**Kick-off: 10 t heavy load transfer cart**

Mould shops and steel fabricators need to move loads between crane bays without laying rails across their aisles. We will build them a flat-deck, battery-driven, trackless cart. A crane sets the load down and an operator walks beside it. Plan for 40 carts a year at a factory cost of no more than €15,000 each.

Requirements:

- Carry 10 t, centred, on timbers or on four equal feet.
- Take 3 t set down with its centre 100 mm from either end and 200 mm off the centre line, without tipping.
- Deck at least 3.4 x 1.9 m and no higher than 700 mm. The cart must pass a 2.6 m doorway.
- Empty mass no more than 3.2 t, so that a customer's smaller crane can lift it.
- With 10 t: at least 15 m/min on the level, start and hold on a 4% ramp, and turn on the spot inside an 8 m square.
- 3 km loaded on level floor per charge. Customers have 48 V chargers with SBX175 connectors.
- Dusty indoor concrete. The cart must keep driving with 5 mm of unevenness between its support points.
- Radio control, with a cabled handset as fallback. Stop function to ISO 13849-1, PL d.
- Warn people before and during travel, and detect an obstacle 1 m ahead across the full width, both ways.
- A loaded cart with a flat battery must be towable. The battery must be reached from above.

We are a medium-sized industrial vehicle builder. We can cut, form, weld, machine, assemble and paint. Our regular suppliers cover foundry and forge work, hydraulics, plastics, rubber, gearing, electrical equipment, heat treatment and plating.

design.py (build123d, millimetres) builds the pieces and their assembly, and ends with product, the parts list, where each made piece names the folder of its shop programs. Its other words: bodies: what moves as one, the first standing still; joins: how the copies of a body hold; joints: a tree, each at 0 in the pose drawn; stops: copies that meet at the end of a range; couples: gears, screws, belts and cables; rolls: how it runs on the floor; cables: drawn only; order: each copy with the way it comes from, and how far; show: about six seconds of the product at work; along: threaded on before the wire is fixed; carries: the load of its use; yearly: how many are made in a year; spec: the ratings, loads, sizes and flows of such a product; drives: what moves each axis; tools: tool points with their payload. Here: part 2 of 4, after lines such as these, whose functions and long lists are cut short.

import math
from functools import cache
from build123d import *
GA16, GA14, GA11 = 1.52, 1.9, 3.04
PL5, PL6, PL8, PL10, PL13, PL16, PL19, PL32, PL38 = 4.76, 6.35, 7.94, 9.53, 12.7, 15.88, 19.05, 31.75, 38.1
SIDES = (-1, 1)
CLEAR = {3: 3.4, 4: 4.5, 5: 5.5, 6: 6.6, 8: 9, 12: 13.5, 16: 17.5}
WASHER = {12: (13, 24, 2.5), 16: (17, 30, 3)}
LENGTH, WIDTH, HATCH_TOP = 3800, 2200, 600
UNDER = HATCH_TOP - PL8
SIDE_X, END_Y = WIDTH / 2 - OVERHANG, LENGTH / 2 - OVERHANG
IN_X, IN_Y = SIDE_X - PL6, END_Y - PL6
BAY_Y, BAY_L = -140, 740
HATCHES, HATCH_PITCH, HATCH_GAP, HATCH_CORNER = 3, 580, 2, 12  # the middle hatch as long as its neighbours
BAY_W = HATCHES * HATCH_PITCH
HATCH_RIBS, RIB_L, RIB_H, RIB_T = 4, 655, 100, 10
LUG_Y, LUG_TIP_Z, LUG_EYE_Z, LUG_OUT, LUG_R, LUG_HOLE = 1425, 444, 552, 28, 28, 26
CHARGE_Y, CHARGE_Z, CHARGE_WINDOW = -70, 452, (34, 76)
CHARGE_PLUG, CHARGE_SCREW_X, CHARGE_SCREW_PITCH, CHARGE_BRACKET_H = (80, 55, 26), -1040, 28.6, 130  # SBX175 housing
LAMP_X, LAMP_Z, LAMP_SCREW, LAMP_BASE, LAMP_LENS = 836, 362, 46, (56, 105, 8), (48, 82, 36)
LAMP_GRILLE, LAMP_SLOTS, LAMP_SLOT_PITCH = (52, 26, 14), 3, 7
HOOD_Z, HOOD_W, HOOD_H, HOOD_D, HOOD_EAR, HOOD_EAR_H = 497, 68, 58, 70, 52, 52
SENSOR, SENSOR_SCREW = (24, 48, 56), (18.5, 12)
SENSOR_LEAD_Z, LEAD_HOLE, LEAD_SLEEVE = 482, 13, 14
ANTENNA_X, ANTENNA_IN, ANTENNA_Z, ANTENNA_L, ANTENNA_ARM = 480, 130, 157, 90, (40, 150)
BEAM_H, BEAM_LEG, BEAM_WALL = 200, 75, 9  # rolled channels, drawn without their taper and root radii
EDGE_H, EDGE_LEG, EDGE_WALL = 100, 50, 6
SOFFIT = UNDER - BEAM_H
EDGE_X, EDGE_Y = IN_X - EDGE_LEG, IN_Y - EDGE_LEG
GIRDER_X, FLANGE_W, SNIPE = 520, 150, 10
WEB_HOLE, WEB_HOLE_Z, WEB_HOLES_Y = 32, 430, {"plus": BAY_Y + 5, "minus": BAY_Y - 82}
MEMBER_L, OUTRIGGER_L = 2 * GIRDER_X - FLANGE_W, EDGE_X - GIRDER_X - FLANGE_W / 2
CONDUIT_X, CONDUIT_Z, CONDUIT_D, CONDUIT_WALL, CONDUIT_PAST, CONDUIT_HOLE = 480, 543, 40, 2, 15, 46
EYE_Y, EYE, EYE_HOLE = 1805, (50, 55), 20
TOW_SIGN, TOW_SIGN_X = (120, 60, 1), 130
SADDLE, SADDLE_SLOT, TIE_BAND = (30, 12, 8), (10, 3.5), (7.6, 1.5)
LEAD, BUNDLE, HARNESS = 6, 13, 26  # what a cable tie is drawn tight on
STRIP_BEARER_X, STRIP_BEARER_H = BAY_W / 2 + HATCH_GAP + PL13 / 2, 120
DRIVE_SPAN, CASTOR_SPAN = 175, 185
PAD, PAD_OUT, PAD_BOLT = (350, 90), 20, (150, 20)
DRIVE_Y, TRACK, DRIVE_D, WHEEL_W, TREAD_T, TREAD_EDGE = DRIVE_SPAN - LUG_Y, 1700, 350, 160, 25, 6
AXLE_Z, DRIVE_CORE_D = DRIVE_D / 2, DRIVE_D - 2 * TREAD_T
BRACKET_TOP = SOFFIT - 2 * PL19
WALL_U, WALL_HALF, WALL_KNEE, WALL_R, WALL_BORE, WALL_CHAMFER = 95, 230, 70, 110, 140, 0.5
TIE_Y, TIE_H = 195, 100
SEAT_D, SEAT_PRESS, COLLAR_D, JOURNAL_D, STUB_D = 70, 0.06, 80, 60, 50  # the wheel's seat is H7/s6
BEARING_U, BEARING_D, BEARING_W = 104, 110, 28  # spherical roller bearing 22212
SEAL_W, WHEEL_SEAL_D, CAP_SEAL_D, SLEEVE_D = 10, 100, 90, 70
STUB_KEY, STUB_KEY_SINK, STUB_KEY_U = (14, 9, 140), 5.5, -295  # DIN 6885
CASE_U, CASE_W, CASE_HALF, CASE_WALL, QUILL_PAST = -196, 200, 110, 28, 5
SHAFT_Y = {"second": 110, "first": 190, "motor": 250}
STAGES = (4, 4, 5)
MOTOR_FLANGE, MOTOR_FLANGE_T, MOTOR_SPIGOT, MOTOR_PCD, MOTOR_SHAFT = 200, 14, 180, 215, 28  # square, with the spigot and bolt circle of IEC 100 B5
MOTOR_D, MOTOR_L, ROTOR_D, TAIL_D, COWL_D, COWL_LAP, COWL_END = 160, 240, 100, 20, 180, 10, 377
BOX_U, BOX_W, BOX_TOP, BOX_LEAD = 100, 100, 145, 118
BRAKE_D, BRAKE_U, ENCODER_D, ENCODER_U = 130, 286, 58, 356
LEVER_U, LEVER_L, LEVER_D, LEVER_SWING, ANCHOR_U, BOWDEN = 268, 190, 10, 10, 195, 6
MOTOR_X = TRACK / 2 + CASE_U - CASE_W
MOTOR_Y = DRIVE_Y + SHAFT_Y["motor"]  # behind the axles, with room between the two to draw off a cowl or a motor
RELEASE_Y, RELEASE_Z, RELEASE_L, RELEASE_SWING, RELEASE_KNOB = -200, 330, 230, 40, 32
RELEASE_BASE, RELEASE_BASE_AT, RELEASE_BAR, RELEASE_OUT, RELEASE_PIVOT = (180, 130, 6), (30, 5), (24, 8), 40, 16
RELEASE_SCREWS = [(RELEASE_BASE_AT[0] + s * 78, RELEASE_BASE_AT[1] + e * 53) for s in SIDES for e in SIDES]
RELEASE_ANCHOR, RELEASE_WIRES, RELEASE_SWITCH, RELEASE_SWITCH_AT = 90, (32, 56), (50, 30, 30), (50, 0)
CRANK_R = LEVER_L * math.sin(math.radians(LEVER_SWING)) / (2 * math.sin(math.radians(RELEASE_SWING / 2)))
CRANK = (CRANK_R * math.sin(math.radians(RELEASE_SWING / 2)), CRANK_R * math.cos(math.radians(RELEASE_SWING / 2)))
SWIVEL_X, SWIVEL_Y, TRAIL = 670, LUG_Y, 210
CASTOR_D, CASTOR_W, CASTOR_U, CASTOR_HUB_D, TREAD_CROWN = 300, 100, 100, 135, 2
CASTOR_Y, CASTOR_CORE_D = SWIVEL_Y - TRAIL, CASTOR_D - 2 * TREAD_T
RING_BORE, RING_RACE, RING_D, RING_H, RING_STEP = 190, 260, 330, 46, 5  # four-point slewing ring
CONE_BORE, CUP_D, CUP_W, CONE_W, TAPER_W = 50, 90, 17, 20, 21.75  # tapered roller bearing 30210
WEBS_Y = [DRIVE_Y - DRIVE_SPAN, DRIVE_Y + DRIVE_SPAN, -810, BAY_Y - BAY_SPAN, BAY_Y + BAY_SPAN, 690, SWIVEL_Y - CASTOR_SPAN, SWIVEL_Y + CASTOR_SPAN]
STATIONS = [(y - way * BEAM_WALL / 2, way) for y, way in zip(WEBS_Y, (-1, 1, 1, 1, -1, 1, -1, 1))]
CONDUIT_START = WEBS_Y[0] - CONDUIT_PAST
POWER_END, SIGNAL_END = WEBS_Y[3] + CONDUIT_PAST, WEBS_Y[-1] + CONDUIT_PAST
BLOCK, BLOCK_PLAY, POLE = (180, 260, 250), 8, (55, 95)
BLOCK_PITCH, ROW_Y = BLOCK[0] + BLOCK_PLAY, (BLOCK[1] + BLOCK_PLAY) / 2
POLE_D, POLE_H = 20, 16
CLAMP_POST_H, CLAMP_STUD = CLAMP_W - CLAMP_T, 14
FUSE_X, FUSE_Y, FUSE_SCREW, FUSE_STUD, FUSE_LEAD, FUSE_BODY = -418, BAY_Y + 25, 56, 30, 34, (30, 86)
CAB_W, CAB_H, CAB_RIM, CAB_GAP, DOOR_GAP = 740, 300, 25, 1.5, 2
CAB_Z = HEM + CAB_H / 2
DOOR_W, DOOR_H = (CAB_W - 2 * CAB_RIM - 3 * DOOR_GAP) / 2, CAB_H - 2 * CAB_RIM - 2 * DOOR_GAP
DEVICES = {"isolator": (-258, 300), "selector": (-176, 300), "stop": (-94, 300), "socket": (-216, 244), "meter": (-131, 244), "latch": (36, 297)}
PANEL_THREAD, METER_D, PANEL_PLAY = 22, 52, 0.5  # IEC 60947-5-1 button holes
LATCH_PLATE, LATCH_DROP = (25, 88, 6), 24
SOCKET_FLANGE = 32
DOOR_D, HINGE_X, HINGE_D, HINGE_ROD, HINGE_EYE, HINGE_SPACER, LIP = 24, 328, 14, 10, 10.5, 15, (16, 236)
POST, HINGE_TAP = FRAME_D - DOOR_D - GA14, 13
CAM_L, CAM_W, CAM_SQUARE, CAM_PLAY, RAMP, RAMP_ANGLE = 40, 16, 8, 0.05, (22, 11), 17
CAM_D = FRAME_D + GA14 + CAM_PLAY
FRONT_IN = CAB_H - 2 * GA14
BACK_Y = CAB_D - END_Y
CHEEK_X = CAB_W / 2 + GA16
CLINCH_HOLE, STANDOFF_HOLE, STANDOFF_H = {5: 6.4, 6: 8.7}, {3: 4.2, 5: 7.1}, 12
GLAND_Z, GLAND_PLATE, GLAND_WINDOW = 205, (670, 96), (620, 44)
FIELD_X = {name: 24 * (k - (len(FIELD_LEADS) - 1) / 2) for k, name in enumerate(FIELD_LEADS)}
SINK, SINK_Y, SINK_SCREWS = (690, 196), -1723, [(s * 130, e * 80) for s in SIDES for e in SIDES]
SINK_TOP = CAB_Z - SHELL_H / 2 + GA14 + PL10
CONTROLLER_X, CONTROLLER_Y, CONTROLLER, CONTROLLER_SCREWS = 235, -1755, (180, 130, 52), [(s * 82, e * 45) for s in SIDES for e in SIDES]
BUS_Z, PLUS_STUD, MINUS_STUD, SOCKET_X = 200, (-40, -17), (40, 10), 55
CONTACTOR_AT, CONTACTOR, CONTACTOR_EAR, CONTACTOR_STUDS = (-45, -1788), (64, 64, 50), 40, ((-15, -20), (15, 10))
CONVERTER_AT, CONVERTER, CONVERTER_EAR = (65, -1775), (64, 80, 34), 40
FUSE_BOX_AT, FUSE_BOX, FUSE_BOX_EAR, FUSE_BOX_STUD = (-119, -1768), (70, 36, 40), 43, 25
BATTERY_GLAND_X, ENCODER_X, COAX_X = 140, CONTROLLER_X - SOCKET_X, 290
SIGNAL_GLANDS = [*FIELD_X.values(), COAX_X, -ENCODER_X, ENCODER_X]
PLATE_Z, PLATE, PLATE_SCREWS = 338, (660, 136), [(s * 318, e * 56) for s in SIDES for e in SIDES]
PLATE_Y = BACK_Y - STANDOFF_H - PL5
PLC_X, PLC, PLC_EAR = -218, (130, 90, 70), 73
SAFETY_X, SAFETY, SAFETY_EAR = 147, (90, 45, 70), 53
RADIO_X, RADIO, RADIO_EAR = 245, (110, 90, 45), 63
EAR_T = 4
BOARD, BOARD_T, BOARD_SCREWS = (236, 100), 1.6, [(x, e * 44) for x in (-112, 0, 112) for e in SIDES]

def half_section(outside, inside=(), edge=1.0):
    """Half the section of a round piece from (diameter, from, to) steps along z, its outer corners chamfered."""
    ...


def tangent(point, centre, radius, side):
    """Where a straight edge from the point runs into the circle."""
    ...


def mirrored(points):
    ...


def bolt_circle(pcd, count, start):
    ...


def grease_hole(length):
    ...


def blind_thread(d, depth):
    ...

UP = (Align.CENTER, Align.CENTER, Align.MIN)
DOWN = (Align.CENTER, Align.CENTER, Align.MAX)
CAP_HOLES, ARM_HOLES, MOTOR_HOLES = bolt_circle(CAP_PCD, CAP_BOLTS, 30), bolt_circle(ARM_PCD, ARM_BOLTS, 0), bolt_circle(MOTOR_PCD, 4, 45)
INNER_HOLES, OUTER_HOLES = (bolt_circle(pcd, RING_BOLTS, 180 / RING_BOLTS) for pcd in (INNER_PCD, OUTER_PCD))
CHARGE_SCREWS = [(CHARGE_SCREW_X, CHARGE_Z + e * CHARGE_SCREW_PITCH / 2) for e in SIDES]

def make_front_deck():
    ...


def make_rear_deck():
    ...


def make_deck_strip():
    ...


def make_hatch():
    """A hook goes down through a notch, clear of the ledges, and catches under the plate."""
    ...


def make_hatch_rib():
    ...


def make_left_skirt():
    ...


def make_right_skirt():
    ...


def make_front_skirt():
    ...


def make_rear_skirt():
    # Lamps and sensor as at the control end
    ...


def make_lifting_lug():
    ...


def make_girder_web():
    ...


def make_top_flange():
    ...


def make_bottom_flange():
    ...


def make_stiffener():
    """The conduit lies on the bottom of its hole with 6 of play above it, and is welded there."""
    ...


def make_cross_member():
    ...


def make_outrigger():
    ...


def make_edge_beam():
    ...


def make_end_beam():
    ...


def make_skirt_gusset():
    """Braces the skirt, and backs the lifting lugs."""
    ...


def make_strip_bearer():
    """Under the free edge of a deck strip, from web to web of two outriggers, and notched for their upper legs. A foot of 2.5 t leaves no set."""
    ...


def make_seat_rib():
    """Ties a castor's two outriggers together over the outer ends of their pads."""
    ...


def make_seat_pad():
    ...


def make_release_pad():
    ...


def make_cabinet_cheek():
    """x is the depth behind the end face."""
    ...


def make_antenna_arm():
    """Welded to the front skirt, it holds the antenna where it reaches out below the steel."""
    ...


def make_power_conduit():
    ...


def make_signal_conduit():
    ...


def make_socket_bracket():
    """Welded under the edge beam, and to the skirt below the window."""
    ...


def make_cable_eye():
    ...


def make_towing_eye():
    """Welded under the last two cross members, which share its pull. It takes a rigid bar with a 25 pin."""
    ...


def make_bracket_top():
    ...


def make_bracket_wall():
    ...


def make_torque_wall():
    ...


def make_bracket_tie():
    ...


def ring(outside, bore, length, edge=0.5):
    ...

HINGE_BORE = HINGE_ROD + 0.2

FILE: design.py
HINGE_ROD_L, HINGE_SPACER_L = FRONT_IN + GA14, (FRONT_IN - DOOR_H) / 2 - 0.4


@cache
def make_hinge_rod():
    """Drops in through the front's roof and both flanges of a door, and is screwed to the front's floor."""
    with BuildPart() as rod:
        Cylinder(HINGE_ROD / 2, HINGE_ROD_L, align=UP)
        blind_thread(5, HINGE_TAP)
    return rod.part


def make_hinge_spacer():
    return ring(HINGE_SPACER, HINGE_BORE, HINGE_SPACER_L)


def cam_outline():
    with BuildSketch() as outline:
        with Locations((CAM_W / 2, 0)):
            Rectangle(CAM_L + CAM_W / 2, CAM_W, align=(Align.MAX, Align.CENTER))
        fillet([v for v in outline.vertices() if v.X > 0 or v.Y < 0], 4)
        Rectangle(CAM_SQUARE + 0.2, CAM_SQUARE + 0.2, mode=Mode.SUBTRACT)
    return outline.sketch


def make_latch_cam():
    """The ramp on its leading edge catches a door that stands 3 ajar, and draws it onto its gasket."""
    width, length = RAMP
    with BuildPart() as cam:
        extrude(cam_outline(), amount=GA11)
        with BuildSketch(Plane.XZ.offset(-CAM_W / 2)):
            with Locations((-CAM_L, 0)):
                Rectangle(width, GA11, align=Align.MIN)
        revolve(axis=Axis((0, CAM_W / 2, -GA11), (-1, 0, 0)), revolution_arc=RAMP_ANGLE)
        extrude(cam.faces().sort_by(Axis.Y)[-1], amount=length)
    return cam.part


GLAND_HOLES = [*[(x, 12) for x in SIGNAL_GLANDS], *[(s * BATTERY_GLAND_X, 20) for s in SIDES], *[(s * CONTROLLER_X, 32) for s in SIDES]]


def make_gland_plate():
    with BuildPart() as plate:
        with BuildSketch():
            RectangleRounded(*GLAND_PLATE, 8)
        extrude(amount=PL5)
        for x, thread in GLAND_HOLES:
            with Locations((x, 0)):
                Hole(thread / 2)
    return plate.part


SINK_PARTS = [*[(s * CONTROLLER_X + x, CONTROLLER_Y + y) for s in SIDES for x, y in CONTROLLER_SCREWS],
              *[(x + s * ear, y) for (x, y), ear in ((CONTACTOR_AT, CONTACTOR_EAR), (CONVERTER_AT, CONVERTER_EAR)) for s in SIDES],
              *[(FUSE_BOX_AT[0], FUSE_BOX_AT[1] + s * FUSE_BOX_EAR) for s in SIDES]]
SINK_HOLES = [(x, y - SINK_Y) for x, y in SINK_PARTS]


def make_heat_sink_plate():
    with BuildPart() as plate:
        with BuildSketch():
            RectangleRounded(*SINK, 6)
        extrude(amount=PL10)
        with Locations(*SINK_HOLES):
            Hole(5 / 2)
        with Locations(*SINK_SCREWS):
            Hole(6 / 2)
    return plate.part


PLATE_PARTS = [*[(x + s * ear, 0) for x, ear in ((PLC_X, PLC_EAR), (RADIO_X, RADIO_EAR)) for s in SIDES], *[(SAFETY_X, s * SAFETY_EAR) for s in SIDES]]


def make_control_plate():
    with BuildPart() as plate:
        with BuildSketch():
            RectangleRounded(*PLATE, 6)
        extrude(amount=PL5)
        with Locations(*PLATE_SCREWS):
            Hole(CLEAR[5] / 2)
        with Locations(*PLATE_PARTS):
            Hole(4 / 2)
        with Locations(*BOARD_SCREWS):
            Hole(STANDOFF_HOLE[3] / 2)
    return plate.part


def make_relay_board():
    # Contactor, brake, lamp and charging relays, and the terminals of all field cables
    with BuildPart() as board:
        Box(*BOARD, BOARD_T, align=UP)
        with Locations(*BOARD_SCREWS):
            Hole(3.2 / 2)
    return board.part


# ---------------------------------------------------------------- bought: bearings, seals and keys

@cache
def roller_ring(outer):
    """The rings of a 22212; the inner one includes the rollers."""
    race = BEARING_D - 11
    with BuildPart() as part:
        if outer:
            revolve(half_section([(BEARING_D, 0, BEARING_W)], [(race, 0, BEARING_W)], 1.5), Axis.Z)
        else:
            revolve(half_section([(74, 0, 2), (race - 0.1, 2, BEARING_W - 2), (74, BEARING_W - 2, BEARING_W)], [(JOURNAL_D, 0, BEARING_W)], 1.2), Axis.Z)
    return part.part


@cache
def taper_ring(cup):
    """Cup and cone of a 30210, with the cup's back on z = 0; the cone includes the rollers."""
    small, large, toe = 76, 85, TAPER_W - CONE_W
    with BuildPart() as part:
        if cup:
            revolve(half_section([(CUP_D, 0, CUP_W)], [(small, 0, CUP_W)]), Axis.Z)
            Cone(small / 2 + 1, large / 2, CUP_W, align=UP, mode=Mode.SUBTRACT)
        else:
            revolve(half_section([(64, toe, TAPER_W)], [(CONE_BORE, toe, TAPER_W)]), Axis.Z)
            with Locations((0, 0, toe + 1)):
                Cone(small / 2 + 0.95 + (toe + 1) * 3.5 / CUP_W, large / 2 - 0.05, CUP_W - toe - 1, align=UP)
            Hole(CONE_BORE / 2, 2 * TAPER_W)
    return part.part


@cache
def slewing_ring(outer):
    """The inner ring stands on z = 0 and includes the balls; the outer one stands a step higher, and is tapped."""
    low, high, balls = RING_H / 2 - 9, RING_H / 2 + 9, RING_RACE + 18
    with BuildPart() as part:
        if outer:
            revolve(half_section([(RING_D, RING_STEP, RING_H)], [(RING_RACE + 1, RING_STEP, low - 0.03), (balls + 0.06, low - 0.03, high + 0.03), (RING_RACE + 1, high + 0.03, RING_H)]), Axis.Z)
            with Locations(Plane.YZ * Pos(0, RING_H / 2, RING_D / 2)):
                grease_hole((RING_D - RING_RACE) / 2)
        else:
            revolve(half_section([(RING_RACE - 1, 0, low), (balls, low, high), (RING_RACE - 1, high, RING_H - RING_STEP)], [(RING_BORE, 0, RING_H - RING_STEP)]), Axis.Z)
        with Locations(*(OUTER_HOLES if outer else INNER_HOLES)):
            Hole((12 if outer else CLEAR[12]) / 2, RING_H)
    return part.part


@cache
def lip_seal(bore, outside):
    with BuildPart() as seal:
        revolve(half_section([(outside + 0.4, 0, SEAL_W)], [(bore, 0, 3), (outside - 6, 3, SEAL_W)], 0.6), Axis.Z)
    return seal.part


@cache
def slotted_nut(thread, outside, height):
    with BuildPart() as nut:
        revolve(half_section([(outside - 7, 0, 2), (outside, 2, height)], [(thread, 0, height)], 0.5), Axis.Z)
        with PolarLocations(outside / 2, 4):
            Box(6, 7, height, align=UP, mode=Mode.SUBTRACT)
    return nut.part


def parallel_key(width, height, length):
    with BuildPart() as key:
        with BuildSketch(Plane.YZ):
            SlotOverall(length - 0.2, width, rotation=90)
        extrude(amount=height)
    return key.part


def make_grease_nipple():
    with BuildPart() as nipple:
        Cylinder(3, 5.5, align=DOWN)
        with BuildSketch():
            RegularPolygon(3.5, 6, major_radius=False)
        extrude(amount=3)
        Cylinder(2.2, 7, align=UP)
        with Locations((0, 0, 8)):
            Sphere(3.2)
    return nipple.part


@cache
def make_dust_cap():
    with BuildPart() as cap:
        revolve(half_section([(CUP_D + 2, -8, 0), (CUP_D + 8, 0, 3), (CUP_D - 4, 3, 12)], [(CUP_D - 5, -8, 0.5), (CUP_D - 10, 0.5, 9), (0, 9, 12)], 0), Axis.Z)
    return cap.part


@cache
def grommet(hole, bore, length):
    with BuildPart() as part:
        revolve(half_section([(hole + 6, -3, 0), (hole + 1, 0, length)], [(bore, -3, length)], 0.5), Axis.Z)
    return part.part


@cache
def make_tie_saddle():
    """Its feet stand on z = 0, and the cable lies along x."""
    with BuildPart() as saddle:
        Box(*SADDLE, align=UP)
        fillet(saddle.edges().group_by(Axis.Z)[-1].filter_by(Axis.Y), 4)
        Box(SADDLE_SLOT[0], SADDLE[1], SADDLE_SLOT[1], align=UP, mode=Mode.SUBTRACT)
    return saddle.part


@cache
def cable_tie(bundle):
    """Drawn tight under its saddle's bridge, and round cables of this diameter."""
    (width, thick), middle = TIE_BAND, (0, SADDLE[2] + bundle / 2)
    corners = [(SADDLE[1] / 2, z) for z in (SADDLE_SLOT[1], SADDLE[2])][:1 + (bundle < SADDLE[1])]
    with BuildSketch() as inside:
        Polygon(*mirrored([*corners, tangent(corners[-1], middle, bundle / 2, 1)]), align=None)
        with Locations(middle):
            Circle(bundle / 2)
    with BuildPart() as tie:
        with BuildSketch(Plane.YZ):
            offset(inside.sketch, thick)
            with Locations((0, SADDLE[2] + bundle)):
                Rectangle(8, 5, align=(Align.CENTER, Align.MIN))
            add(inside.sketch, mode=Mode.SUBTRACT)
        extrude(amount=width / 2, both=True)
    return tie.part


# ---------------------------------------------------------------- bought: brake gear motor and its release

CASE_BACK = CASE_U - CASE_W
QUILL_D, SECOND_D, FIRST_D, COUPLING_D = 70, 30, 25, 45
MESHES = [(-274, -228), (-306, -278), (-334, -310)]
CENTRES = [b - a for a, b in zip((0, *SHAFT_Y.values()), SHAFT_Y.values())]
PINIONS = [2 * a / (1 + i) - 0.2 for a, i in zip(CENTRES, STAGES)]
GEARS = [2 * a * i / (1 + i) - 0.2 for a, i in zip(CENTRES, STAGES)]
JOURNALS = (CASE_BACK + 12, CASE_U - 12)


@cache
def make_reducer_case():
    length = SHAFT_Y["motor"] + 2 * CASE_HALF
    with BuildPart() as case:
        with BuildSketch(Plane.XY.offset(CASE_BACK)):
            with Locations((SHAFT_Y["motor"] / 2, 0)):
                RectangleRounded(length, 2 * CASE_HALF, 45)
        extrude(amount=CASE_W)
        fillet(case.edges().filter_by(Axis.Z, reverse=True), 4)
        with BuildSketch(Plane.XY.offset(CASE_BACK + CASE_WALL)):
            with Locations((SHAFT_Y["motor"] / 2, 0)):
                RectangleRounded(length - 30, 2 * CASE_HALF - 30, 40)
        extrude(amount=CASE_W - 2 * CASE_WALL, mode=Mode.SUBTRACT)
        Hole(QUILL_D / 2 + 0.03, -CASE_BACK)
        for shaft, diameter in (("second", SECOND_D), ("first", FIRST_D)):
            with Locations((SHAFT_Y[shaft], 0, CASE_U - CASE_W / 2)):
                Cylinder(diameter / 2 + 0.03, JOURNALS[1] - JOURNALS[0] + 0.2, mode=Mode.SUBTRACT)
        with Locations((SHAFT_Y["motor"], 0, CASE_BACK)):
            Hole(COUPLING_D / 2 + 0.03, CASE_WALL)
            Hole(MOTOR_SPIGOT / 2 + 0.02, 5)
            with Locations(*MOTOR_HOLES):
                Hole(12 / 2, 24)
        with Locations(*[(x, y, CASE_U) for x, y in ARM_HOLES]):
            Hole(12 / 2, 24)
    return case.part


def gear_shaft(steps, bore=()):
    """A shaft of the reducer, with its wheels at their pitch diameters."""
    with BuildPart() as shaft:
        revolve(half_section(steps, bore, 0), Axis.Z)
    return shaft.part


def make_reducer_output():
    start, end = CASE_BACK - QUILL_PAST, CASE_U + QUILL_PAST
    with BuildPart() as output:
        revolve(half_section([(QUILL_D, start, MESHES[0][0]), (GEARS[0], *MESHES[0]), (QUILL_D, MESHES[0][1], end)], [(STUB_D, start, end)]), Axis.Z)
        Box(STUB_D / 2 - STUB_KEY_SINK + STUB_KEY[1] + 0.3, STUB_KEY[0] + 0.04, -start, align=(Align.MIN, Align.CENTER, Align.MAX), mode=Mode.SUBTRACT)
    return output.part


def lay_shaft(diameter, stage):
    gear, pinion = MESHES[stage], MESHES[stage - 1]
    return gear_shaft([(diameter, JOURNALS[0], gear[0]), (GEARS[stage], *gear), (diameter, gear[1], pinion[0]), (PINIONS[stage - 1], *pinion), (diameter, pinion[1], JOURNALS[1])])


MOTOR_KEY, MOTOR_STUB = (8, 17), 50


def make_reducer_pinion():
    mouth, root, tip = CASE_BACK + 6, MESHES[2][0] - 4, MESHES[2][1]
    with BuildPart() as pinion:
        revolve(half_section([(COUPLING_D, mouth, root), (PINIONS[2], root, tip)], [(MOTOR_SHAFT, mouth, CASE_BACK + MOTOR_STUB + 2), (0, CASE_BACK + MOTOR_STUB + 2, tip)], 0.5), Axis.Z)
        with Locations((0, 0, CASE_BACK)):
            Box(MOTOR_KEY[1] + 0.3, MOTOR_KEY[0] + 0.04, MOTOR_STUB + 2, align=(Align.MIN, Align.CENTER, Align.MIN), mode=Mode.SUBTRACT)
    return pinion.part


@cache
def make_motor_stator():
    """The flange's face lies on z = 0, and the tail toward +z. The arm on top is the abutment of the brake's Bowden cable."""
    with BuildPart() as stator:
        with BuildSketch():
            RectangleRounded(MOTOR_FLANGE, MOTOR_FLANGE, 24)
        extrude(amount=MOTOR_FLANGE_T)
        Cylinder(MOTOR_SPIGOT / 2, 4, align=DOWN)
        Cylinder(MOTOR_D / 2, MOTOR_L, align=UP)
        with PolarLocations(MOTOR_D / 2, 20):
            Box(COWL_D - MOTOR_D - 3.2, 4, MOTOR_L, align=UP)
        with Locations((0, BOX_TOP, BOX_U)):
            Box(BOX_W, BOX_TOP - ROTOR_D / 2 - 10, BOX_W, align=(Align.CENTER, Align.MAX, Align.CENTER))
        with Locations((0, BOX_LEAD, BOX_U)):
            Cylinder(18, BOX_W + 40, rotation=(0, 90, 0))
        with Locations((0, 0, ANCHOR_U)):
            Box(2 * LEVER_D, LEVER_L + LEVER_D, LEVER_D, align=(Align.CENTER, Align.MIN, Align.CENTER))
        with Locations((0, LEVER_L, ANCHOR_U)):
            Hole(BOWDEN / 2 + 0.1, LEVER_D)
        with Locations((0, 0, MOTOR_L / 2)):
            Cylinder(ROTOR_D / 2 + 0.6, MOTOR_L - 50, mode=Mode.SUBTRACT)
        Hole(MOTOR_SHAFT / 2 + 1.03, MOTOR_L)
        with Locations(*MOTOR_HOLES):
            Hole(CLEAR[12] / 2, MOTOR_FLANGE_T)
    return stator.part


def make_motor_rotor():
    with BuildPart() as rotor:
        revolve(half_section([(MOTOR_SHAFT, -MOTOR_STUB, -4), (MOTOR_SHAFT + 2, -4, 26), (ROTOR_D, 26, MOTOR_L - 26), (MOTOR_SHAFT + 2, MOTOR_L - 26, MOTOR_L), (TAIL_D, MOTOR_L, ENCODER_U + 8)], edge=0.5), Axis.Z)
        with Locations((0, 0, 3 - MOTOR_STUB)):
            Box(MOTOR_KEY[1], MOTOR_KEY[0], MOTOR_STUB - 10, align=(Align.MIN, Align.CENTER, Align.MIN))
    return rotor.part


BRAKE_POSTS, DISC_W, AIR_GAP = bolt_circle(BRAKE_D - 14, 3, 30), 10, 0.3


def make_brake_disc():
    with BuildPart() as disc:
        revolve(half_section([(BRAKE_D - 26, MOTOR_L + 0.1, MOTOR_L + DISC_W - 0.1), (38, MOTOR_L + DISC_W - 0.1, MOTOR_L + 2 * DISC_W)], [(TAIL_D, MOTOR_L + 0.1, MOTOR_L + 2 * DISC_W)], 0.5), Axis.Z)
    return disc.part


def make_brake_plate():
    with BuildPart() as plate:
        revolve(half_section([(BRAKE_D, MOTOR_L + DISC_W, MOTOR_L + 2 * DISC_W)], [(46, MOTOR_L + DISC_W, MOTOR_L + 2 * DISC_W)], 0.5), Axis.Z)
        with Locations(*BRAKE_POSTS):
            Hole(4.02, COWL_END)
    return plate.part


def make_brake_magnet():
    face = MOTOR_L + 2 * DISC_W + AIR_GAP
    with BuildPart() as magnet:
        revolve(half_section([(BRAKE_D, face, face + 35)], [(46, face, face + 35)]), Axis.Z)
        with Locations(*[(x, y, MOTOR_L) for x, y in BRAKE_POSTS]):
            Cylinder(4, 58, align=UP)
        with Locations(*[Plane.YZ * Pos(0, LEVER_U, s * BRAKE_D / 2) for s in SIDES]):
            Hole(4.03, 9)
    return magnet.part


def make_brake_lever():
    """Frees the brake while its cable pulls, and springs back. Its rod screws out, to let the cowl come off."""
    yoke = BRAKE_D / 2 + 2
    with BuildPart() as lever:
        with Locations((0, 0, LEVER_U)):
            Cylinder(yoke + 6, LEVER_D)
            Cylinder(yoke, LEVER_D, mode=Mode.SUBTRACT)
        split(bisect_by=Plane.ZX.offset(-6))
        with Locations(*[Plane.YZ * Pos(0, LEVER_U, s * (yoke - 3)) for s in SIDES]):
            Cylinder(4, 12)
        with Locations(Plane.XZ * Pos(0, LEVER_U, -yoke - 2)):
            Cylinder(LEVER_D / 2, LEVER_L - yoke - 2, align=DOWN)
        with Locations((0, LEVER_L, LEVER_U)):
            Box(16, 16, LEVER_D)
    return lever.part


def make_motor_fan():
    with BuildPart() as fan:
        with Locations((0, 0, ENCODER_U - 42)):
            Cylinder(20, 20, align=UP)
            with PolarLocations(44, 8):
                Box(56, 2.5, 20, align=UP)
        Hole(TAIL_D / 2, COWL_END)
    return fan.part


def make_encoder():
    with BuildPart() as encoder:
        revolve(half_section([(ENCODER_D, ENCODER_U - 18, COWL_END - 1.5)], [(TAIL_D + 0.06, ENCODER_U - 18, ENCODER_U + 10), (0, ENCODER_U + 10, COWL_END - 1.5)]), Axis.Z)
    return encoder.part


@cache
def make_motor_cowl():
    with BuildPart() as cowl:
        revolve(half_section([(COWL_D, MOTOR_L - COWL_LAP, COWL_END)], [(COWL_D - 3, MOTOR_L - COWL_LAP, COWL_END - 1.5), (0, COWL_END - 1.5, COWL_END)], 0), Axis.Z)
        with Locations((0, 0, COWL_END)):
            with PolarLocations(60, 12):
                Box(40, 9, 4, mode=Mode.SUBTRACT)
        with Locations(*[Plane.XZ * Pos(0, u, -COWL_D / 2) for u in (BRAKE_U, ENCODER_U)]):
            Hole(5, 4)
        with Locations((0, COWL_D / 2, LEVER_U + LEVER_D / 2 + 0.05)):
            Box(LEVER_D + 2, 10, LEVER_D + 0.2 + COWL_D / 2 * math.tan(math.radians(LEVER_SWING)), align=DOWN, mode=Mode.SUBTRACT)
    return cowl.part


def make_release_base():
    """With the lever's pivot and its two stops, the abutment of both cables, and the switch, which opens as soon as the lever leaves its place of rest."""
    bar_w, bar_t = RELEASE_BAR
    with BuildPart() as base:
        with BuildSketch():
            with Locations(RELEASE_BASE_AT):
                RectangleRounded(*RELEASE_BASE[:2], 8)
        extrude(amount=RELEASE_BASE[2])
        revolve(half_section([(50, 0, RELEASE_OUT - 0.1), (RELEASE_PIVOT, RELEASE_OUT - 0.1, RELEASE_OUT + bar_t + 0.1), (26, RELEASE_OUT + bar_t + 0.1, RELEASE_OUT + bar_t + 4)]), Axis.Z)
        with Locations(*[Rot(0, 0, s * RELEASE_SWING / 2) * Pos(s * (bar_w / 2 + 5), -45) for s in SIDES]):
            Cylinder(5, RELEASE_OUT + bar_t, align=UP)
        with Locations(RELEASE_SWITCH_AT):
            Box(*RELEASE_SWITCH, align=UP)
        with Locations((RELEASE_ANCHOR, CRANK[1])):
            Box(10, 24, RELEASE_WIRES[1] + 10, align=UP)
        with Locations(*[Plane.YZ * Pos(CRANK[1], z, RELEASE_ANCHOR) for z in RELEASE_WIRES]):
            Hole(BOWDEN / 2 + 0.1, 10)
        with Locations(*RELEASE_SCREWS):
            Hole(CLEAR[6] / 2)
    return base.part


def make_release_lever():
    """Hangs along -y from its pivot. 50 N at the knob pulls both cables, by the pin in its short arm."""
    bar_w, bar_t = RELEASE_BAR
    with BuildPart() as lever:
        with BuildSketch(Plane.XY.offset(RELEASE_OUT)):
            with Locations((0, (CRANK_R - RELEASE_L) / 2)):
                SlotCenterToCenter(CRANK_R + RELEASE_L, bar_w, rotation=90)
            Circle(20)
        extrude(amount=bar_t)
        Hole(RELEASE_PIVOT / 2 + 0.03, 2 * RELEASE_OUT)
        with Locations((0, CRANK_R, RELEASE_OUT + bar_t / 2)):
            Cylinder(5, RELEASE_WIRES[1] - RELEASE_WIRES[0] + 10)
        with Locations((0, -RELEASE_L, RELEASE_OUT + bar_t / 2)):
            Sphere(RELEASE_KNOB / 2)
    return lever.part


# ---------------------------------------------------------------- bought: lamps, sensors and door devices

@cache
def make_lamp_base():
    """The sounder lies behind the slotted grilles at its sides."""
    width, height, thick = LAMP_BASE
    across, tall, deep = LAMP_GRILLE
    with BuildPart() as base:
        with BuildSketch() as outline:
            Polygon(*mirrored([(4, -height / 2), (width / 2, -height / 4), (width / 2, height / 4), (4, height / 2)]), align=None)
            fillet([v for v in outline.vertices() if abs(v.X) > width / 3], 28)
        extrude(amount=thick)
        with Locations((0, 0, thick)):
            Box(*LAMP_GRILLE, align=UP)
            Box(LAMP_LENS[0], tall, deep, align=UP, mode=Mode.SUBTRACT)
        with Locations((0, 0, thick + deep / 2)):
            with GridLocations(across, LAMP_SLOT_PITCH, 2, LAMP_SLOTS):
                Box(across - LAMP_LENS[0], 2.5, deep - 6, mode=Mode.SUBTRACT)
        Cylinder(LEAD_HOLE / 2 - 0.25, LEAD_SLEEVE, align=DOWN)
        with Locations(*[(0, e * LAMP_SCREW) for e in SIDES]):
            Hole(CLEAR[4] / 2)
    return base.part


@cache
def make_lamp_lens():
    width, height, thick = LAMP_LENS
    with BuildPart() as lens:
        for z, shrink in ((0, 0), (thick - 8, 4), (thick, 18)):
            with BuildSketch(Plane.XY.offset(LAMP_BASE[2] + z)):
                RectangleRounded(width - shrink, height - shrink, 22 - shrink / 2)
        loft(ruled=True)
    return lens.part


def make_sensor():
    width, height, depth = SENSOR
    with BuildPart() as sensor:
        Box(width, height, depth, align=UP)
        fillet(sensor.edges().filter_by(Axis.Z), 3)
        with Locations((0, SENSOR_SCREW[1])):
            Box(2 * SENSOR_SCREW[0] + 12, 14, 3, align=UP)
            with GridLocations(2 * SENSOR_SCREW[0], 0, 2, 1):
                Hole(CLEAR[4] / 2)
        with Locations((0, SENSOR_LEAD_Z - HOOD_Z)):
            Cylinder(LEAD_HOLE / 2 - 0.25, LEAD_SLEEVE, align=DOWN)
        with Locations((0, -10, depth), (0, 10, depth)):
            Hole(7, 1.5)
    return sensor.part


def make_towing_sign():
    with BuildPart() as sign:
        Box(*TOW_SIGN, align=UP)
    return sign.part


BEZEL_H, STEM_D, STOP_STROKE, ISOLATOR_STROKE = 10, 12, 5, 8


def make_bezel():
    with BuildPart() as bezel:
        revolve(half_section([(PANEL_THREAD, -14, 0), (30, 0, BEZEL_H)], [(0, -14, -6), (STEM_D + 0.1, -6, BEZEL_H)]), Axis.Z)
    return bezel.part


def make_stop_head():
    neck = BEZEL_H + STOP_STROKE
    with BuildPart() as head:
        revolve(half_section([(STEM_D, STOP_STROKE - 6, neck), (26, neck, neck + 5), (40, neck + 5, neck + 17)], edge=0), Axis.Z)
        fillet(head.edges().filter_by(GeomType.CIRCLE).sort_by(Axis.Z)[-1], 5)
        with Locations((0, 0, neck + 17)):
            Hole(9, 0.8)
    return head.part


def make_selector_knob():
    with BuildPart() as knob:
        revolve(half_section([(STEM_D, -5.9, BEZEL_H), (23, BEZEL_H, BEZEL_H + 4)], edge=0.5), Axis.Z)
        with BuildSketch(Plane.XY.offset(BEZEL_H + 4)):
            SlotOverall(26, 7, rotation=90)
        extrude(amount=13)
    return knob.part


CONTACTS = (30, 42, 48)


def make_contact_block():
    with BuildPart() as block:
        Box(*CONTACTS, align=DOWN)
        Hole(PANEL_THREAD / 2, 16)
    return block.part


def panel_nut(thread, outside, height):
    with BuildPart() as nut:
        with BuildSketch():
            RegularPolygon(outside / 2, 12)
        extrude(amount=height)
        Hole(thread / 2)
    return nut.part


ISOLATOR, ISOLATOR_STUD, NECK_H, KNOB_SEAT = (58, 70, 85), 18, 20, 32


def make_isolator_body():
    with BuildPart() as body:
        with Locations((0, 0, -GA14)):
            Box(*ISOLATOR, align=DOWN)
            fillet(body.edges().filter_by(Axis.Z), 6)
            Cylinder(PANEL_THREAD / 2, NECK_H + GA14, align=UP)
        with Locations(*[(0, e * ISOLATOR_STUD, -GA14 - ISOLATOR[2]) for e in SIDES]):
            Cylinder(POLE_D / 2, 20, align=DOWN)
        Hole(STEM_D / 2 + 0.05, NECK_H)
    return body.part


def make_isolator_plunger():
    with BuildPart() as plunger:
        revolve(half_section([(STEM_D, ISOLATOR_STROKE - NECK_H, KNOB_SEAT), (8, KNOB_SEAT, KNOB_SEAT + 12)], edge=0), Axis.Z)
    return plunger.part


def make_isolator_knob():
    with BuildPart() as knob:
        with BuildSketch(Plane.XZ) as section:
            Polygon((0, 0), (14, 0), (16, 10), (27, 17), (27, 30), (0, 33), align=None)
            fillet(section.vertices().group_by(Axis.X)[-1], 5)
        revolve(axis=Axis.Z)
        Hole(8 / 2, 15)
    return knob.part


SOCKET_NOSE, SOCKET_BORE, PLUG_RING = 13, 17, (25, 5, 21)


def make_pendant_socket():
    with BuildPart() as socket:
        revolve(half_section([(PANEL_THREAD, -20, SOCKET_NOSE)], [(0, -20, 2), (SOCKET_BORE, 2, SOCKET_NOSE)], 0.5), Axis.Z)
        with BuildSketch():
            RectangleRounded(SOCKET_FLANGE, SOCKET_FLANGE, 3)
            Circle(SOCKET_BORE / 2, mode=Mode.SUBTRACT)
        extrude(amount=3)
        with Locations((0, 0, 2)):
            with PolarLocations(5.5, 10):
                Cylinder(0.8, 9, align=UP)
    return socket.part


def make_bridging_plug():
    """Closes both stop channels in the pendant's place; with neither on the socket, the cart cannot start."""
    outside, start, end = PLUG_RING
    with BuildPart() as plug:
        revolve(half_section([(outside, start, end)], [(PANEL_THREAD, start, SOCKET_NOSE), (0, SOCKET_NOSE, end - 5), (14, end - 5, end)], 0.5), Axis.Z)
        with Locations((0, 0, start)):
            Cylinder(SOCKET_BORE / 2 - 0.1, SOCKET_NOSE - start, align=UP)
            with PolarLocations(5.5, 10):
                Cylinder(0.85, 7, align=UP, mode=Mode.SUBTRACT)
    return plug.part


METER_DEPTH = 40


def make_battery_meter():
    with BuildPart() as meter:
        revolve(half_section([(METER_D, -METER_DEPTH, 0), (METER_D + 5, 0, 5)], [(0, -METER_DEPTH, 3), (METER_D - 10, 3, 5)]), Axis.Z)
        with Locations((0, 6, 3), (0, -7, 3)):
            Box(28, 8, 1.2, mode=Mode.SUBTRACT)
    return meter.part


def make_latch_body():
    width, height, thick = LATCH_PLATE
    with BuildPart() as body:
        with BuildSketch():
            with Locations((0, -LATCH_DROP)):
                SlotOverall(height, width, rotation=90)
        extrude(amount=thick)
        fillet(body.edges().group_by(Axis.Z)[-1], 2)
        Cylinder(PANEL_THREAD / 2, CAM_D - 6, align=DOWN)
        Hole(STEM_D / 2 + 0.05)
        with Locations((0, -2 * LATCH_DROP, thick)):
            Hole(5, 3)
    return body.part


def make_latch_handle():
    thick = LATCH_PLATE[2]
    with BuildPart() as handle:
        with BuildSketch(Plane.XY.offset(thick)):
            with Locations((0, -14)):
                SlotOverall(46, 16, rotation=90)
        extrude(amount=5)
        with Locations((0, 0, thick)):
            Cylinder(STEM_D / 2, thick + CAM_D, align=DOWN)
        with Locations((0, 0, -CAM_D)):
            Box(CAM_SQUARE, CAM_SQUARE, GA11 - 0.2, align=DOWN)
            Hole(5 / 2, 12)
    return handle.part

# ---------------------------------------------------------------- bought: supply and control

def make_battery_block():
    """With two vent strips, and a lifting eye at each end."""
    with BuildPart() as block:
        Box(*BLOCK, align=UP)
        fillet(block.edges().filter_by(Axis.Z), 10)
        with Locations(*[(s * POLE[0], s * POLE[1], BLOCK[2]) for s in SIDES]):
            Cylinder(POLE_D / 2, POLE_H, align=UP)
        with Locations(*[(0, s * 55, BLOCK[2]) for s in SIDES]):
            Box(BLOCK[0] - 50, 24, 4, align=UP)
        for s in SIDES:
            with BuildSketch(Plane.XZ.offset(s * (BLOCK[1] / 2 - 12))):
                with Locations((s * 45, BLOCK[2] + 11)):
                    RectangleRounded(60, 30, 4)
                    SlotOverall(44, 14, mode=Mode.SUBTRACT)
            extrude(amount=5, both=True)
    return block.part


def make_clamp_post():
    with BuildPart() as post:
        with BuildSketch():
            RegularPolygon(13 / 2, 6, major_radius=False)
        extrude(amount=CLAMP_POST_H)
        Cylinder(8 / 2, CLAMP_STUD, align=DOWN)
        with Locations((0, 0, CLAMP_POST_H)):
            Hole(8 / 2, CLAMP_STUD)
    return post.part


def make_cover_screw():
    """Turned by hand, so that no steel tool need come near the poles."""
    with BuildPart() as knob:
        revolve(half_section([(8, -12, 0), (24, 0, 3), (14, 3, 10), (30, 10, 18)]), Axis.Z)
        with Locations((0, 0, 10)):
            with PolarLocations(16, 12):
                Cylinder(2.5, 8, align=UP, mode=Mode.SUBTRACT)
    return knob.part


def make_fuse_holder():
    with BuildPart() as holder:
        Box(36, 2 * FUSE_SCREW + 16, 10, align=UP)
        Box(*FUSE_BODY, FUSE_LEAD - 10, align=UP)
        with GridLocations(0, 2 * FUSE_STUD, 1, 2):
            Cylinder(POLE_D / 2, FUSE_LEAD + 8, align=UP)
        with Locations((0, 0, FUSE_LEAD - 10)):
            Box(22, 30, 9, align=UP)
        with GridLocations(0, 2 * FUSE_SCREW, 1, 2):
            Hole(CLEAR[5] / 2)
    return holder.part


def make_fuse_cover():
    """Clips over the link and both studs, with a notch at each stud for its leads."""
    width, length = FUSE_BODY
    with BuildPart() as cover:
        with Locations((0, 0, 10)):
            Box(width + 4, length + 4, FUSE_LEAD + 2, align=UP)
            fillet(cover.edges().group_by(Axis.Z)[-1], 1.5)
            Box(width, length, FUSE_LEAD, align=UP, mode=Mode.SUBTRACT)
        for e, notch in zip(SIDES, (26, 16)):
            with Locations((e * width / 2, e * FUSE_STUD)):
                Box(6, notch, FUSE_LEAD + 7, align=UP, mode=Mode.SUBTRACT)
    return cover.part


def make_charging_socket():
    """Its mouth lies on x = 0."""
    length, width, thick = CHARGE_PLUG
    with BuildPart() as socket:
        Box(*CHARGE_PLUG, align=(Align.MIN, Align.CENTER, Align.MIN))
        with Locations(*[(0, e * width / 4, thick / 2) for e in SIDES]):
            Box(60, width / 2 - 5, thick - 6, mode=Mode.SUBTRACT)
        with Locations(*[(x + SIDE_X - 4, z - CHARGE_Z) for x, z in CHARGE_SCREWS]):
            Hole(CLEAR[6] / 2)
    return socket.part


def make_socket_cap():
    """Pushed into both mouths of the charging socket, with a tab to pull it by."""
    length, width, thick = CHARGE_PLUG
    with BuildPart() as cap:
        Box(3, width + 4, thick + 4, align=(Align.MAX, Align.CENTER, Align.CENTER))
        Box(14, 20, 4, align=(Align.MAX, Align.CENTER, Align.CENTER))
        with Locations(*[(0, e * width / 4) for e in SIDES]):
            Box(10, width / 2 - 4.4, thick - 5.4, align=(Align.MIN, Align.CENTER, Align.CENTER))
    return cap.part


@cache
def make_motor_controller():
    length, width, height = CONTROLLER
    with BuildPart() as controller:
        Box(length, width, EAR_T, align=UP)
        Box(length - 34, width, height, align=UP)
        with Locations(PLUS_STUD, MINUS_STUD):
            Cylinder(POLE_D / 2, BUS_Z - SINK_TOP + 8, align=UP)
        with Locations((0, width / 2)):
            Box(60, 30, GLAND_Z - SINK_TOP + 16, align=(Align.CENTER, Align.MAX, Align.MIN))
        with Locations(*[(s * SOCKET_X, width / 2) for s in SIDES]):
            Box(24, 24, GLAND_Z - SINK_TOP + 8, align=(Align.CENTER, Align.MAX, Align.MIN))
        with Locations(*CONTROLLER_SCREWS):
            Hole(CLEAR[5] / 2)
    return controller.part


def eared_case(size, ear, screw, studs=()):
    with BuildPart() as case:
        Box(*size, align=UP)
        fillet(case.edges().filter_by(Axis.Z), 4)
        Box(2 * ear + 14, 24, EAR_T, align=UP)
        with GridLocations(2 * ear, 0, 2, 1):
            Hole(CLEAR[screw] / 2)
        for stud in studs:
            with Locations(stud):
                Cylinder(POLE_D / 2, BUS_Z - SINK_TOP + 8, align=UP)
    return case.part


STUD_TOP, LUG_T = BUS_Z - SINK_TOP + 8, 1


def make_main_contactor():
    with BuildPart() as contactor:
        add(eared_case(CONTACTOR, CONTACTOR_EAR, 5, CONTACTOR_STUDS))
        with Locations(*[(x, y, STUD_TOP) for x, y in CONTACTOR_STUDS]):
            Cylinder(8 / 2, 11, align=UP)
    return contactor.part


def make_precharge_resistor():
    """Its two lugs lie on the contactor's studs."""
    first, second = (Vector(at) for at in CONTACTOR_STUDS)
    span, along = (second - first).length, Plane((first + second) / 2, x_dir=second - first)
    with BuildPart() as resistor:
        with BuildSketch(along):
            with Locations(*[(s * span / 2, -10) for s in SIDES]):
                SlotOverall(36, 16, rotation=90)
            with GridLocations(span, 0, 2, 1):
                Circle(CLEAR[8] / 2, mode=Mode.SUBTRACT)
        extrude(amount=LUG_T)
        with Locations(along * Pos(0, -22, 7)):
            Cylinder(7, span + 10, rotation=(0, 90, 0))
    return resistor.part


def make_control_fuses():
    """The main feed passes over its stud, so that no thin lead lies ahead of a fuse."""
    with BuildPart() as box:
        add(eared_case(FUSE_BOX, FUSE_BOX_EAR, 5, [(-FUSE_BOX_STUD, 0)]))
        with Locations(*[(12, s * 8, FUSE_BOX[2]) for s in SIDES]):
            Box(19, 5, 6, align=UP)
    return box.part


def make_plc():
    length, width, height = PLC
    with BuildPart() as plc:
        add(eared_case(PLC, PLC_EAR, 4))
        with Locations(*[(0, e * (width / 2 - 7), height) for e in SIDES]):
            Box(length, 14, 24, mode=Mode.SUBTRACT)
    return plc.part


@cache
def cable_gland(thread, flats, bore, height):
    with BuildPart() as gland:
        revolve(half_section([(thread, -8, 0), (flats - 1, 0, height)]), Axis.Z)
        with BuildSketch():
            RegularPolygon(flats / 2, 6, major_radius=False)
        extrude(amount=4)
        Hole(bore / 2)
    return gland.part


def make_antenna():
    with BuildPart() as antenna:
        revolve(half_section([(12, -8, 0), (18, 0, 12), (9, 12, ANTENNA_L)]), Axis.Z)
    return antenna.part


# ---------------------------------------------------------------- bought: fasteners

HEX_HEAD = {6: (10, 4), 12: (18, 7.5), 16: (24, 10)}
ROUND_HEAD = {"ISO4762": {5: (8.5, 5), 6: (10, 6), 12: (18, 12)}, "ISO7380": {5: (9.5, 2.75), 6: (10.5, 3.3)}, "ISO7045": {3: (5.6, 2.4), 4: (8, 3.1)}}
# The hexagon bolts are of class 10.9, those of M16 tightened to 200 N m. They, and the screws of the cabinet and the cam, are set with medium threadlocker, which also seals them.
SCREWS = {"Bracket bolt": ("ISO4017", 16, 40), "Cap bolt": ("ISO4017", 12, 65), "Arm bolt": ("ISO4017", 12, 35), "Axle bolt": ("ISO4017", 16, 55),
          "Motor screw": ("ISO4762", 12, 35), "Swivel bolt": ("ISO4017", 12, 55), "Crown bolt": ("ISO4017", 12, 65), "Tray bolt": ("ISO4017", 12, 20),
          "Seat bolt": ("ISO4017", 16, 55), "Release screw": ("ISO4762", 6, 16),
          "Fuse screw": ("ISO4762", 5, 16), "Socket screw": ("ISO4762", 6, 35), "Lamp screw": ("ISO7045", 4, 16),
          "Hood screw": ("ISO7045", 4, 8), "Sensor screw": ("ISO7045", 4, 10), "Cheek bolt": ("ISO4017", 6, 16), "Post screw": ("ISO7380", 5, 12),
          "Sink screw": ("ISO7380", 6, 10), "Unit screw": ("ISO4762", 5, 12), "Plate screw": ("ISO4762", 5, 10), "Case screw": ("ISO7045", 4, 8),
          "Board screw": ("ISO7045", 3, 8), "Cam screw": ("ISO7380", 5, 10), "Seam screw": ("ISO7380", 5, 8)}


def screw(name):
    standard, d, length = SCREWS[name]
    with BuildPart() as part:
        Cylinder(d / 2, length, align=DOWN)
        if standard == "ISO4017":
            with BuildSketch():
                RegularPolygon(HEX_HEAD[d][0] / 2, 6, major_radius=False)
            extrude(amount=HEX_HEAD[d][1])
        else:
            head, height = ROUND_HEAD[standard][d]
            Cylinder(head / 2, height, align=UP)
            fillet(part.edges().group_by(Axis.Z)[-1], 0.5 if standard == "ISO4762" else 0.8 * height)
            with BuildSketch(Plane.XY.offset(height)):
                if standard == "ISO7045":
                    Rectangle(0.7 * d, 0.2 * d)
                    Rectangle(0.2 * d, 0.7 * d)
                else:
                    RegularPolygon((0.4 if standard == "ISO4762" else 0.3) * d, 6, major_radius=False)
            extrude(amount=-height / 2, mode=Mode.SUBTRACT)
    return part.part


def washer(d):
    return ring(WASHER[d][1], WASHER[d][0], WASHER[d][2], 0)


def make_stud_nut():
    with BuildPart() as nut:
        with BuildSketch():
            RegularPolygon(13 / 2, 6, major_radius=False)
        extrude(amount=6.8)
        Hole(8 / 2)
    return nut.part


@cache
def clinch_nut(d):
    body, height = {5: (8.7, 2), 6: (11, 4)}[d]
    with BuildPart() as nut:
        revolve(half_section([(CLINCH_HOLE[d], -0.9, 0), (body, 0, height)], [(d, -0.9, height)], 0), Axis.Z)
    return nut.part


# ---------------------------------------------------------------- places

X, Y, Z = Vector(1, 0, 0), Vector(0, 1, 0), Vector(0, 0, 1)


def frame(origin, x, z):
    return Location(Plane(origin=origin, x_dir=x, z_dir=z))


def flat(origin, x, y, t):
    """A plate of thickness t, centred on the origin's plane, with its own x and y along the given ways."""
    normal = x.cross(y)
    return frame(Vector(origin) - normal * (t / 2), x, normal)


def end_face(e, x=0, z=0):
    """On the outside of an end skirt, with z pointing away from the cart."""
    return Rot(0, 0, 90 + 90 * e) * frame((x, -END_Y, z), X, -Y)


def device(name, out=0):
    return end_face(-1, *DEVICES[name]) * Pos(0, 0, out)


def drive(s, u=0, x=0, y=0):
    """On a drive axle, with z pointing outward and x toward the motor; y is a height."""
    return frame((s * (TRACK / 2 + u), DRIVE_Y + x, AXLE_Z + y), Y, s * X)


def drive_plate(s, u, t):
    """An upright plate of a drive unit, from u outward. Both units are built of the same plates, as mirror images."""
    return flat((s * (TRACK / 2 + u + t / 2), DRIVE_Y, AXLE_Z), Y, Z, t)


def cartridge(s, e):
    return drive(s) * Rot(90 - 90 * e, 0, 0)


def motor(s):
    return frame((s * MOTOR_X, MOTOR_Y, AXLE_Z), -s * Y, -s * X)


def rotor(s):
    return frame((s * MOTOR_X, MOTOR_Y, AXLE_Z), Y, -s * X)


def release(x=0, y=0, z=0):
    """On the release's pad, with x toward the control end and z pointing inward."""
    return frame((IN_X - PL13 - z, RELEASE_Y - x, RELEASE_Z + y), -Y, -X)


def swivel(s, z=0):
    return frame((s * SWIVEL_X, SWIVEL_Y, z), s * X, Z)


def castor(s, e=1, u=0):
    return frame((s * SWIVEL_X + e * u, CASTOR_Y, CASTOR_D / 2), Y, e * X)


def panel(x, depth):
    """In the cabinet's front, with z pointing inward."""
    return frame((x, depth - END_Y, CAB_Z), -X, Y)


def control(x=0, y=0, out=0):
    return frame((x, PLATE_Y - out, PLATE_Z + y), X, -Y)


def gland(x):
    return frame((x, BACK_Y + PL5, GLAND_Z), X, Y)


def front_screw(x, depth, e):
    return frame((x, depth - END_Y, CAB_Z + e * CAB_H / 2), X, e * Z)


FLIP = Rot(180, 0, 0)
CONDUIT_MOUTHS = [(-CONDUIT_X, CONDUIT_START, Y), (CONDUIT_X, CONDUIT_START, Y), (-CONDUIT_X, POWER_END, -Y), (CONDUIT_X, SIGNAL_END, -Y)]
HATCH_X = [HATCH_PITCH * (k - HATCHES // 2) for k in range(HATCHES)]
# The ribs of each hatch; where it lies on a girder it needs none
RIBS_X = [[rib for k in range(HATCH_RIBS) if abs(abs(rib := x + HATCH_PITCH * ((k + 0.5) / HATCH_RIBS - 0.5)) - GIRDER_X) > FLANGE_W / 2] for x in HATCH_X]
# The blocks in the order of the series string: x, y and the side of the plus pole
BLOCKS = [(-row * BLOCK_PITCH * (k - 1.5), BAY_Y + row * ROW_Y, row * (-1) ** k) for row in SIDES for k in range(4)]

# Cable ties: what each is drawn tight on, the piece that its saddle is welded to, the saddle's place, the way it faces, and the way the cables run.
LEGS_Y = [y + way * BEAM_LEG / 2 for y, way in STATIONS]
SHELF_Y, MOTOR_LANE_Y, LAMP_LANE_Y = LEGS_Y[0] - 20, LEGS_Y[0] + 18, LEGS_Y[0] - 22
MOTOR_TIE_X, BOWDEN_X, LANE_Z, SIGNAL_LANE_Z = 130, 400, 520, 460
MINUS_Y = WEB_HOLES_Y["minus"] - 6.5
TIES = [
    *[(BUNDLE, "Cross member-1", (s * FIELD_X["right brake"], MOTOR_LANE_Y, SOFFIT), -Z, Y) for s in SIDES],
    *[(BUNDLE, "Cross member-2", (s * MOTOR_TIE_X, LEGS_Y[1] - 18, SOFFIT), -Z, Y) for s in SIDES],
    *[(size, host, at, -Z, way) for (size, s), k in zip(((LEAD, -1), (BUNDLE, 1)), (1, 2))
      for host, at, way in ((f"Bottom flange-{k}", (s * CONDUIT_X, -1660, SOFFIT), Y), ("Cross member-1", (s * 400, LAMP_LANE_Y, SOFFIT), X))],
    *[(LEAD, "Cross member-1", (s * 220, LAMP_LANE_Y, SOFFIT), -Z, X) for s in SIDES],
    *[(size, "Cross member-1", (x, SHELF_Y, SOFFIT + BEAM_WALL), Z, X) for size, x in ((HARNESS, -370), (HARNESS, -235), (HARNESS, -130), (BUNDLE, 40))],
    *[(BUNDLE, "Cross member-1", (x, STATIONS[0][0] - BEAM_WALL, SIGNAL_LANE_Z), -Y, X) for x in (90, 350)],
    (LEAD, "Cross member-1", (FIELD_X["front sensor"], STATIONS[0][0] - BEAM_WALL, LANE_Z), -Y, Z),
    *[(LEAD, "Cross member-3", (x, LEGS_Y[2], SOFFIT), -Z, Y) for x in (-BOWDEN_X, MOTOR_TIE_X, BOWDEN_X)],
    *[(size, host, (x, LEGS_Y[3], SOFFIT), -Z, X)
      for size, host, x in ((LEAD, "Cross member-4", -270), (LEAD, "Cross member-4", 20), (BUNDLE, "Cross member-4", 300), (BUNDLE, "Outrigger-12", 630), (BUNDLE, "Outrigger-12", 880))],
    *[(LEAD, f"Bottom flange-{k}", (s * (CONDUIT_X - 15), EYE_Y, SOFFIT), -Z, X) for s, k in zip(SIDES, (1, 2))],
    *[(size, "End beam-2", (x, EDGE_Y, CONDUIT_Z), -Y, X) for size, x in ((LEAD, -350), (LEAD, -110), (BUNDLE, 130), (BUNDLE, 350))],
    (HARNESS, "Strip bearer-1", (-STRIP_BEARER_X, CHARGE_Y, UNDER - STRIP_BEARER_H), -Z, X),
    (HARNESS, "Girder web-1", (PL8 / 2 - GIRDER_X, -390, LANE_Z), X, Y),
    (HARNESS, "Tray hanger-1", (FUSE_X, MINUS_Y, SOFFIT), Z, X),
]
SADDLES = [(size, frame(at, way, facing)) for size, host, at, facing, way in TIES]

if __name__ == "__main__":
    stiffener, outrigger, gusset, lug = make_stiffener(), make_outrigger(), make_skirt_gusset(), make_lifting_lug()
    hatch, rib, block, nipple = make_hatch(), make_hatch_rib(), make_battery_block(), make_grease_nipple()
    bolt = {name: screw(name) for name in SCREWS}
    assembly = Compound(children=[
        *[flat((s * GIRDER_X, 0, 0), Y, Z, PL8) * make_girder_web() for s in SIDES],  # Girder web
        *[flat((s * GIRDER_X, 0, UNDER - PL13 / 2), Y, X, PL13) * make_top_flange() for s in SIDES],  # Top flange
        *[flat((s * GIRDER_X, 0, SOFFIT + PL13 / 2), Y, -s * X, PL13) * make_bottom_flange() for s in SIDES],  # Bottom flange
        *[flat((s * GIRDER_X, y, 0), e * s * X, Z, PL8) * stiffener for s in SIDES for e in SIDES for y in WEBS_Y],  # Stiffener
        *[frame((0, y, UNDER - BEAM_H / 2), -way * Z, X) * make_cross_member() for y, way in STATIONS],  # Cross member
        *[frame((s * (EDGE_X - OUTRIGGER_L / 2), y, UNDER - BEAM_H / 2), -way * Z, X) * outrigger for s in SIDES for y, way in STATIONS],  # Outrigger
        *[frame((s * EDGE_X, 0, UNDER - EDGE_H / 2), s * Z, Y) * make_edge_beam() for s in SIDES],  # Edge beam
        *[frame((0, e * EDGE_Y, UNDER - EDGE_H / 2), -e * Z, X) * make_end_beam() for e in SIDES],  # End beam
        *[flat((0, y, 0), s * X, Z, PL8) * gusset for s in SIDES for y in WEBS_Y],  # Skirt gusset
        *[flat((0, LUG_Y, 0), s * X, Z, PL8) * gusset for s in SIDES],  # Skirt gusset
        *[flat((s * STRIP_BEARER_X, BAY_Y, UNDER), Y, Z, PL13) * make_strip_bearer() for s in SIDES],  # Strip bearer
        *[Pos(s * TRACK / 2, DRIVE_Y + e * (DRIVE_SPAN + PAD_OUT), SOFFIT - PL19) * make_seat_pad() for s in SIDES for e in SIDES],  # Seat pad
        *[Pos(s * SWIVEL_X, SWIVEL_Y + e * (CASTOR_SPAN + PAD_OUT), SOFFIT - PL19) * make_seat_pad() for s in SIDES for e in SIDES],  # Seat pad
        *[flat((s * (SWIVEL_X + PAD_BOLT[0]), SWIVEL_Y, UNDER - BEAM_H / 2), Y, Z, PL10) * make_seat_rib() for s in SIDES],  # Seat rib
        frame((-CONDUIT_X, CONDUIT_START, CONDUIT_Z), X, Y) * make_power_conduit(),  # Power conduit-1
        frame((CONDUIT_X, CONDUIT_START, CONDUIT_Z), X, Y) * make_signal_conduit(),  # Signal conduit-1
        *[flat((s * (GIRDER_X + 30), e * EYE_Y, SOFFIT), Y, Z, PL6) * make_cable_eye() for s in SIDES for e in SIDES],  # Cable eye
        Pos(0, 0, SOFFIT - PL19) * make_towing_eye(),  # Towing eye-1
        *[frame((s * (GIRDER_X + 30 + PL6 / 2), e * EYE_Y, LAMP_Z), Y, -s * X) * grommet(EYE_HOLE, 10, PL6) for s in SIDES for e in SIDES],  # Eye bushing
        *[frame((-GIRDER_X - PL8 / 2, y, WEB_HOLE_Z), Y, X) * grommet(WEB_HOLE, 24, PL8) for y in WEB_HOLES_Y.values()],  # Web bushing
        *[place * make_tie_saddle() for size, place in SADDLES],  # Tie saddle
        *[place * cable_tie(LEAD) for size, place in SADDLES if size == LEAD],  # Lead tie
        *[place * cable_tie(BUNDLE) for size, place in SADDLES if size == BUNDLE],  # Bundle tie
        *[place * cable_tie(HARNESS) for size, place in SADDLES if size == HARNESS],  # Harness tie
        *[frame((x, y, CONDUIT_Z), X, way) * grommet(CONDUIT_D - 2 * CONDUIT_WALL, 31, 12) for x, y, way in CONDUIT_MOUTHS],  # Conduit bushing
        flat((-SIDE_X + PL6 / 2, 0, 0), Y, Z, PL6) * make_left_skirt(),  # Left skirt-1
        flat((SIDE_X - PL6 / 2, 0, 0), Y, Z, PL6) * make_right_skirt(),  # Right skirt-1
        end_face(-1) * Pos(0, 0, -PL6) * make_front_skirt(),  # Front skirt-1
        end_face(1) * Pos(0, 0, -PL6) * make_rear_skirt(),  # Rear skirt-1
        *[flat((s * SIDE_X, e * LUG_Y, LUG_TIP_Z), s * X, Z, PL16) * lug for s in SIDES for e in SIDES],  # Lifting lug
        *[flat((s * (CHEEK_X + PL6 / 2), -END_Y, 0), Y, Z, PL6) * make_cabinet_cheek() for s in SIDES],  # Cabinet cheek
        Pos(ANTENNA_X, -IN_Y, ANTENNA_Z) * make_antenna_arm(),  # Antenna arm-1
        flat((0, CHARGE_Y + (CHARGE_PLUG[2] + PL6) / 2, 0), X, Z, PL6) * make_socket_bracket(),  # Socket bracket-1
        release(z=-PL13) * make_release_pad(),  # Release pad-1
        frame((0, BAY_Y - BAY_L / 2, UNDER), -X, Z) * make_front_deck(),  # Front deck-1
        Pos(0, BAY_Y + BAY_L / 2, UNDER) * make_rear_deck(),  # Rear deck-1
        *[Pos(s * (WIDTH + BAY_W) / 4, BAY_Y, UNDER) * make_deck_strip() for s in SIDES],  # Deck strip
        *[Pos(x, BAY_Y, UNDER) * hatch for x in HATCH_X],  # Hatch
        *[frame((x, BAY_Y, UNDER - RIB_H / 2), X, Y) * rib for ribs in RIBS_X for x in ribs],  # Hatch rib

        *[Pos(s * TRACK / 2, DRIVE_Y, BRACKET_TOP) * make_bracket_top() for s in SIDES],  # Bracket top
        *[drive_plate(s, WALL_U, PL19) * make_bracket_wall() for s in SIDES],  # Bracket wall
        *[drive_plate(s, -WALL_U - PL19, PL19) * make_torque_wall() for s in SIDES],  # Torque wall
        *[flat((s * TRACK / 2, DRIVE_Y + e * (TIE_Y + PL13 / 2), BRACKET_TOP), X, Z, PL13) * make_bracket_tie() for s in SIDES for e in SIDES],  # Bracket tie
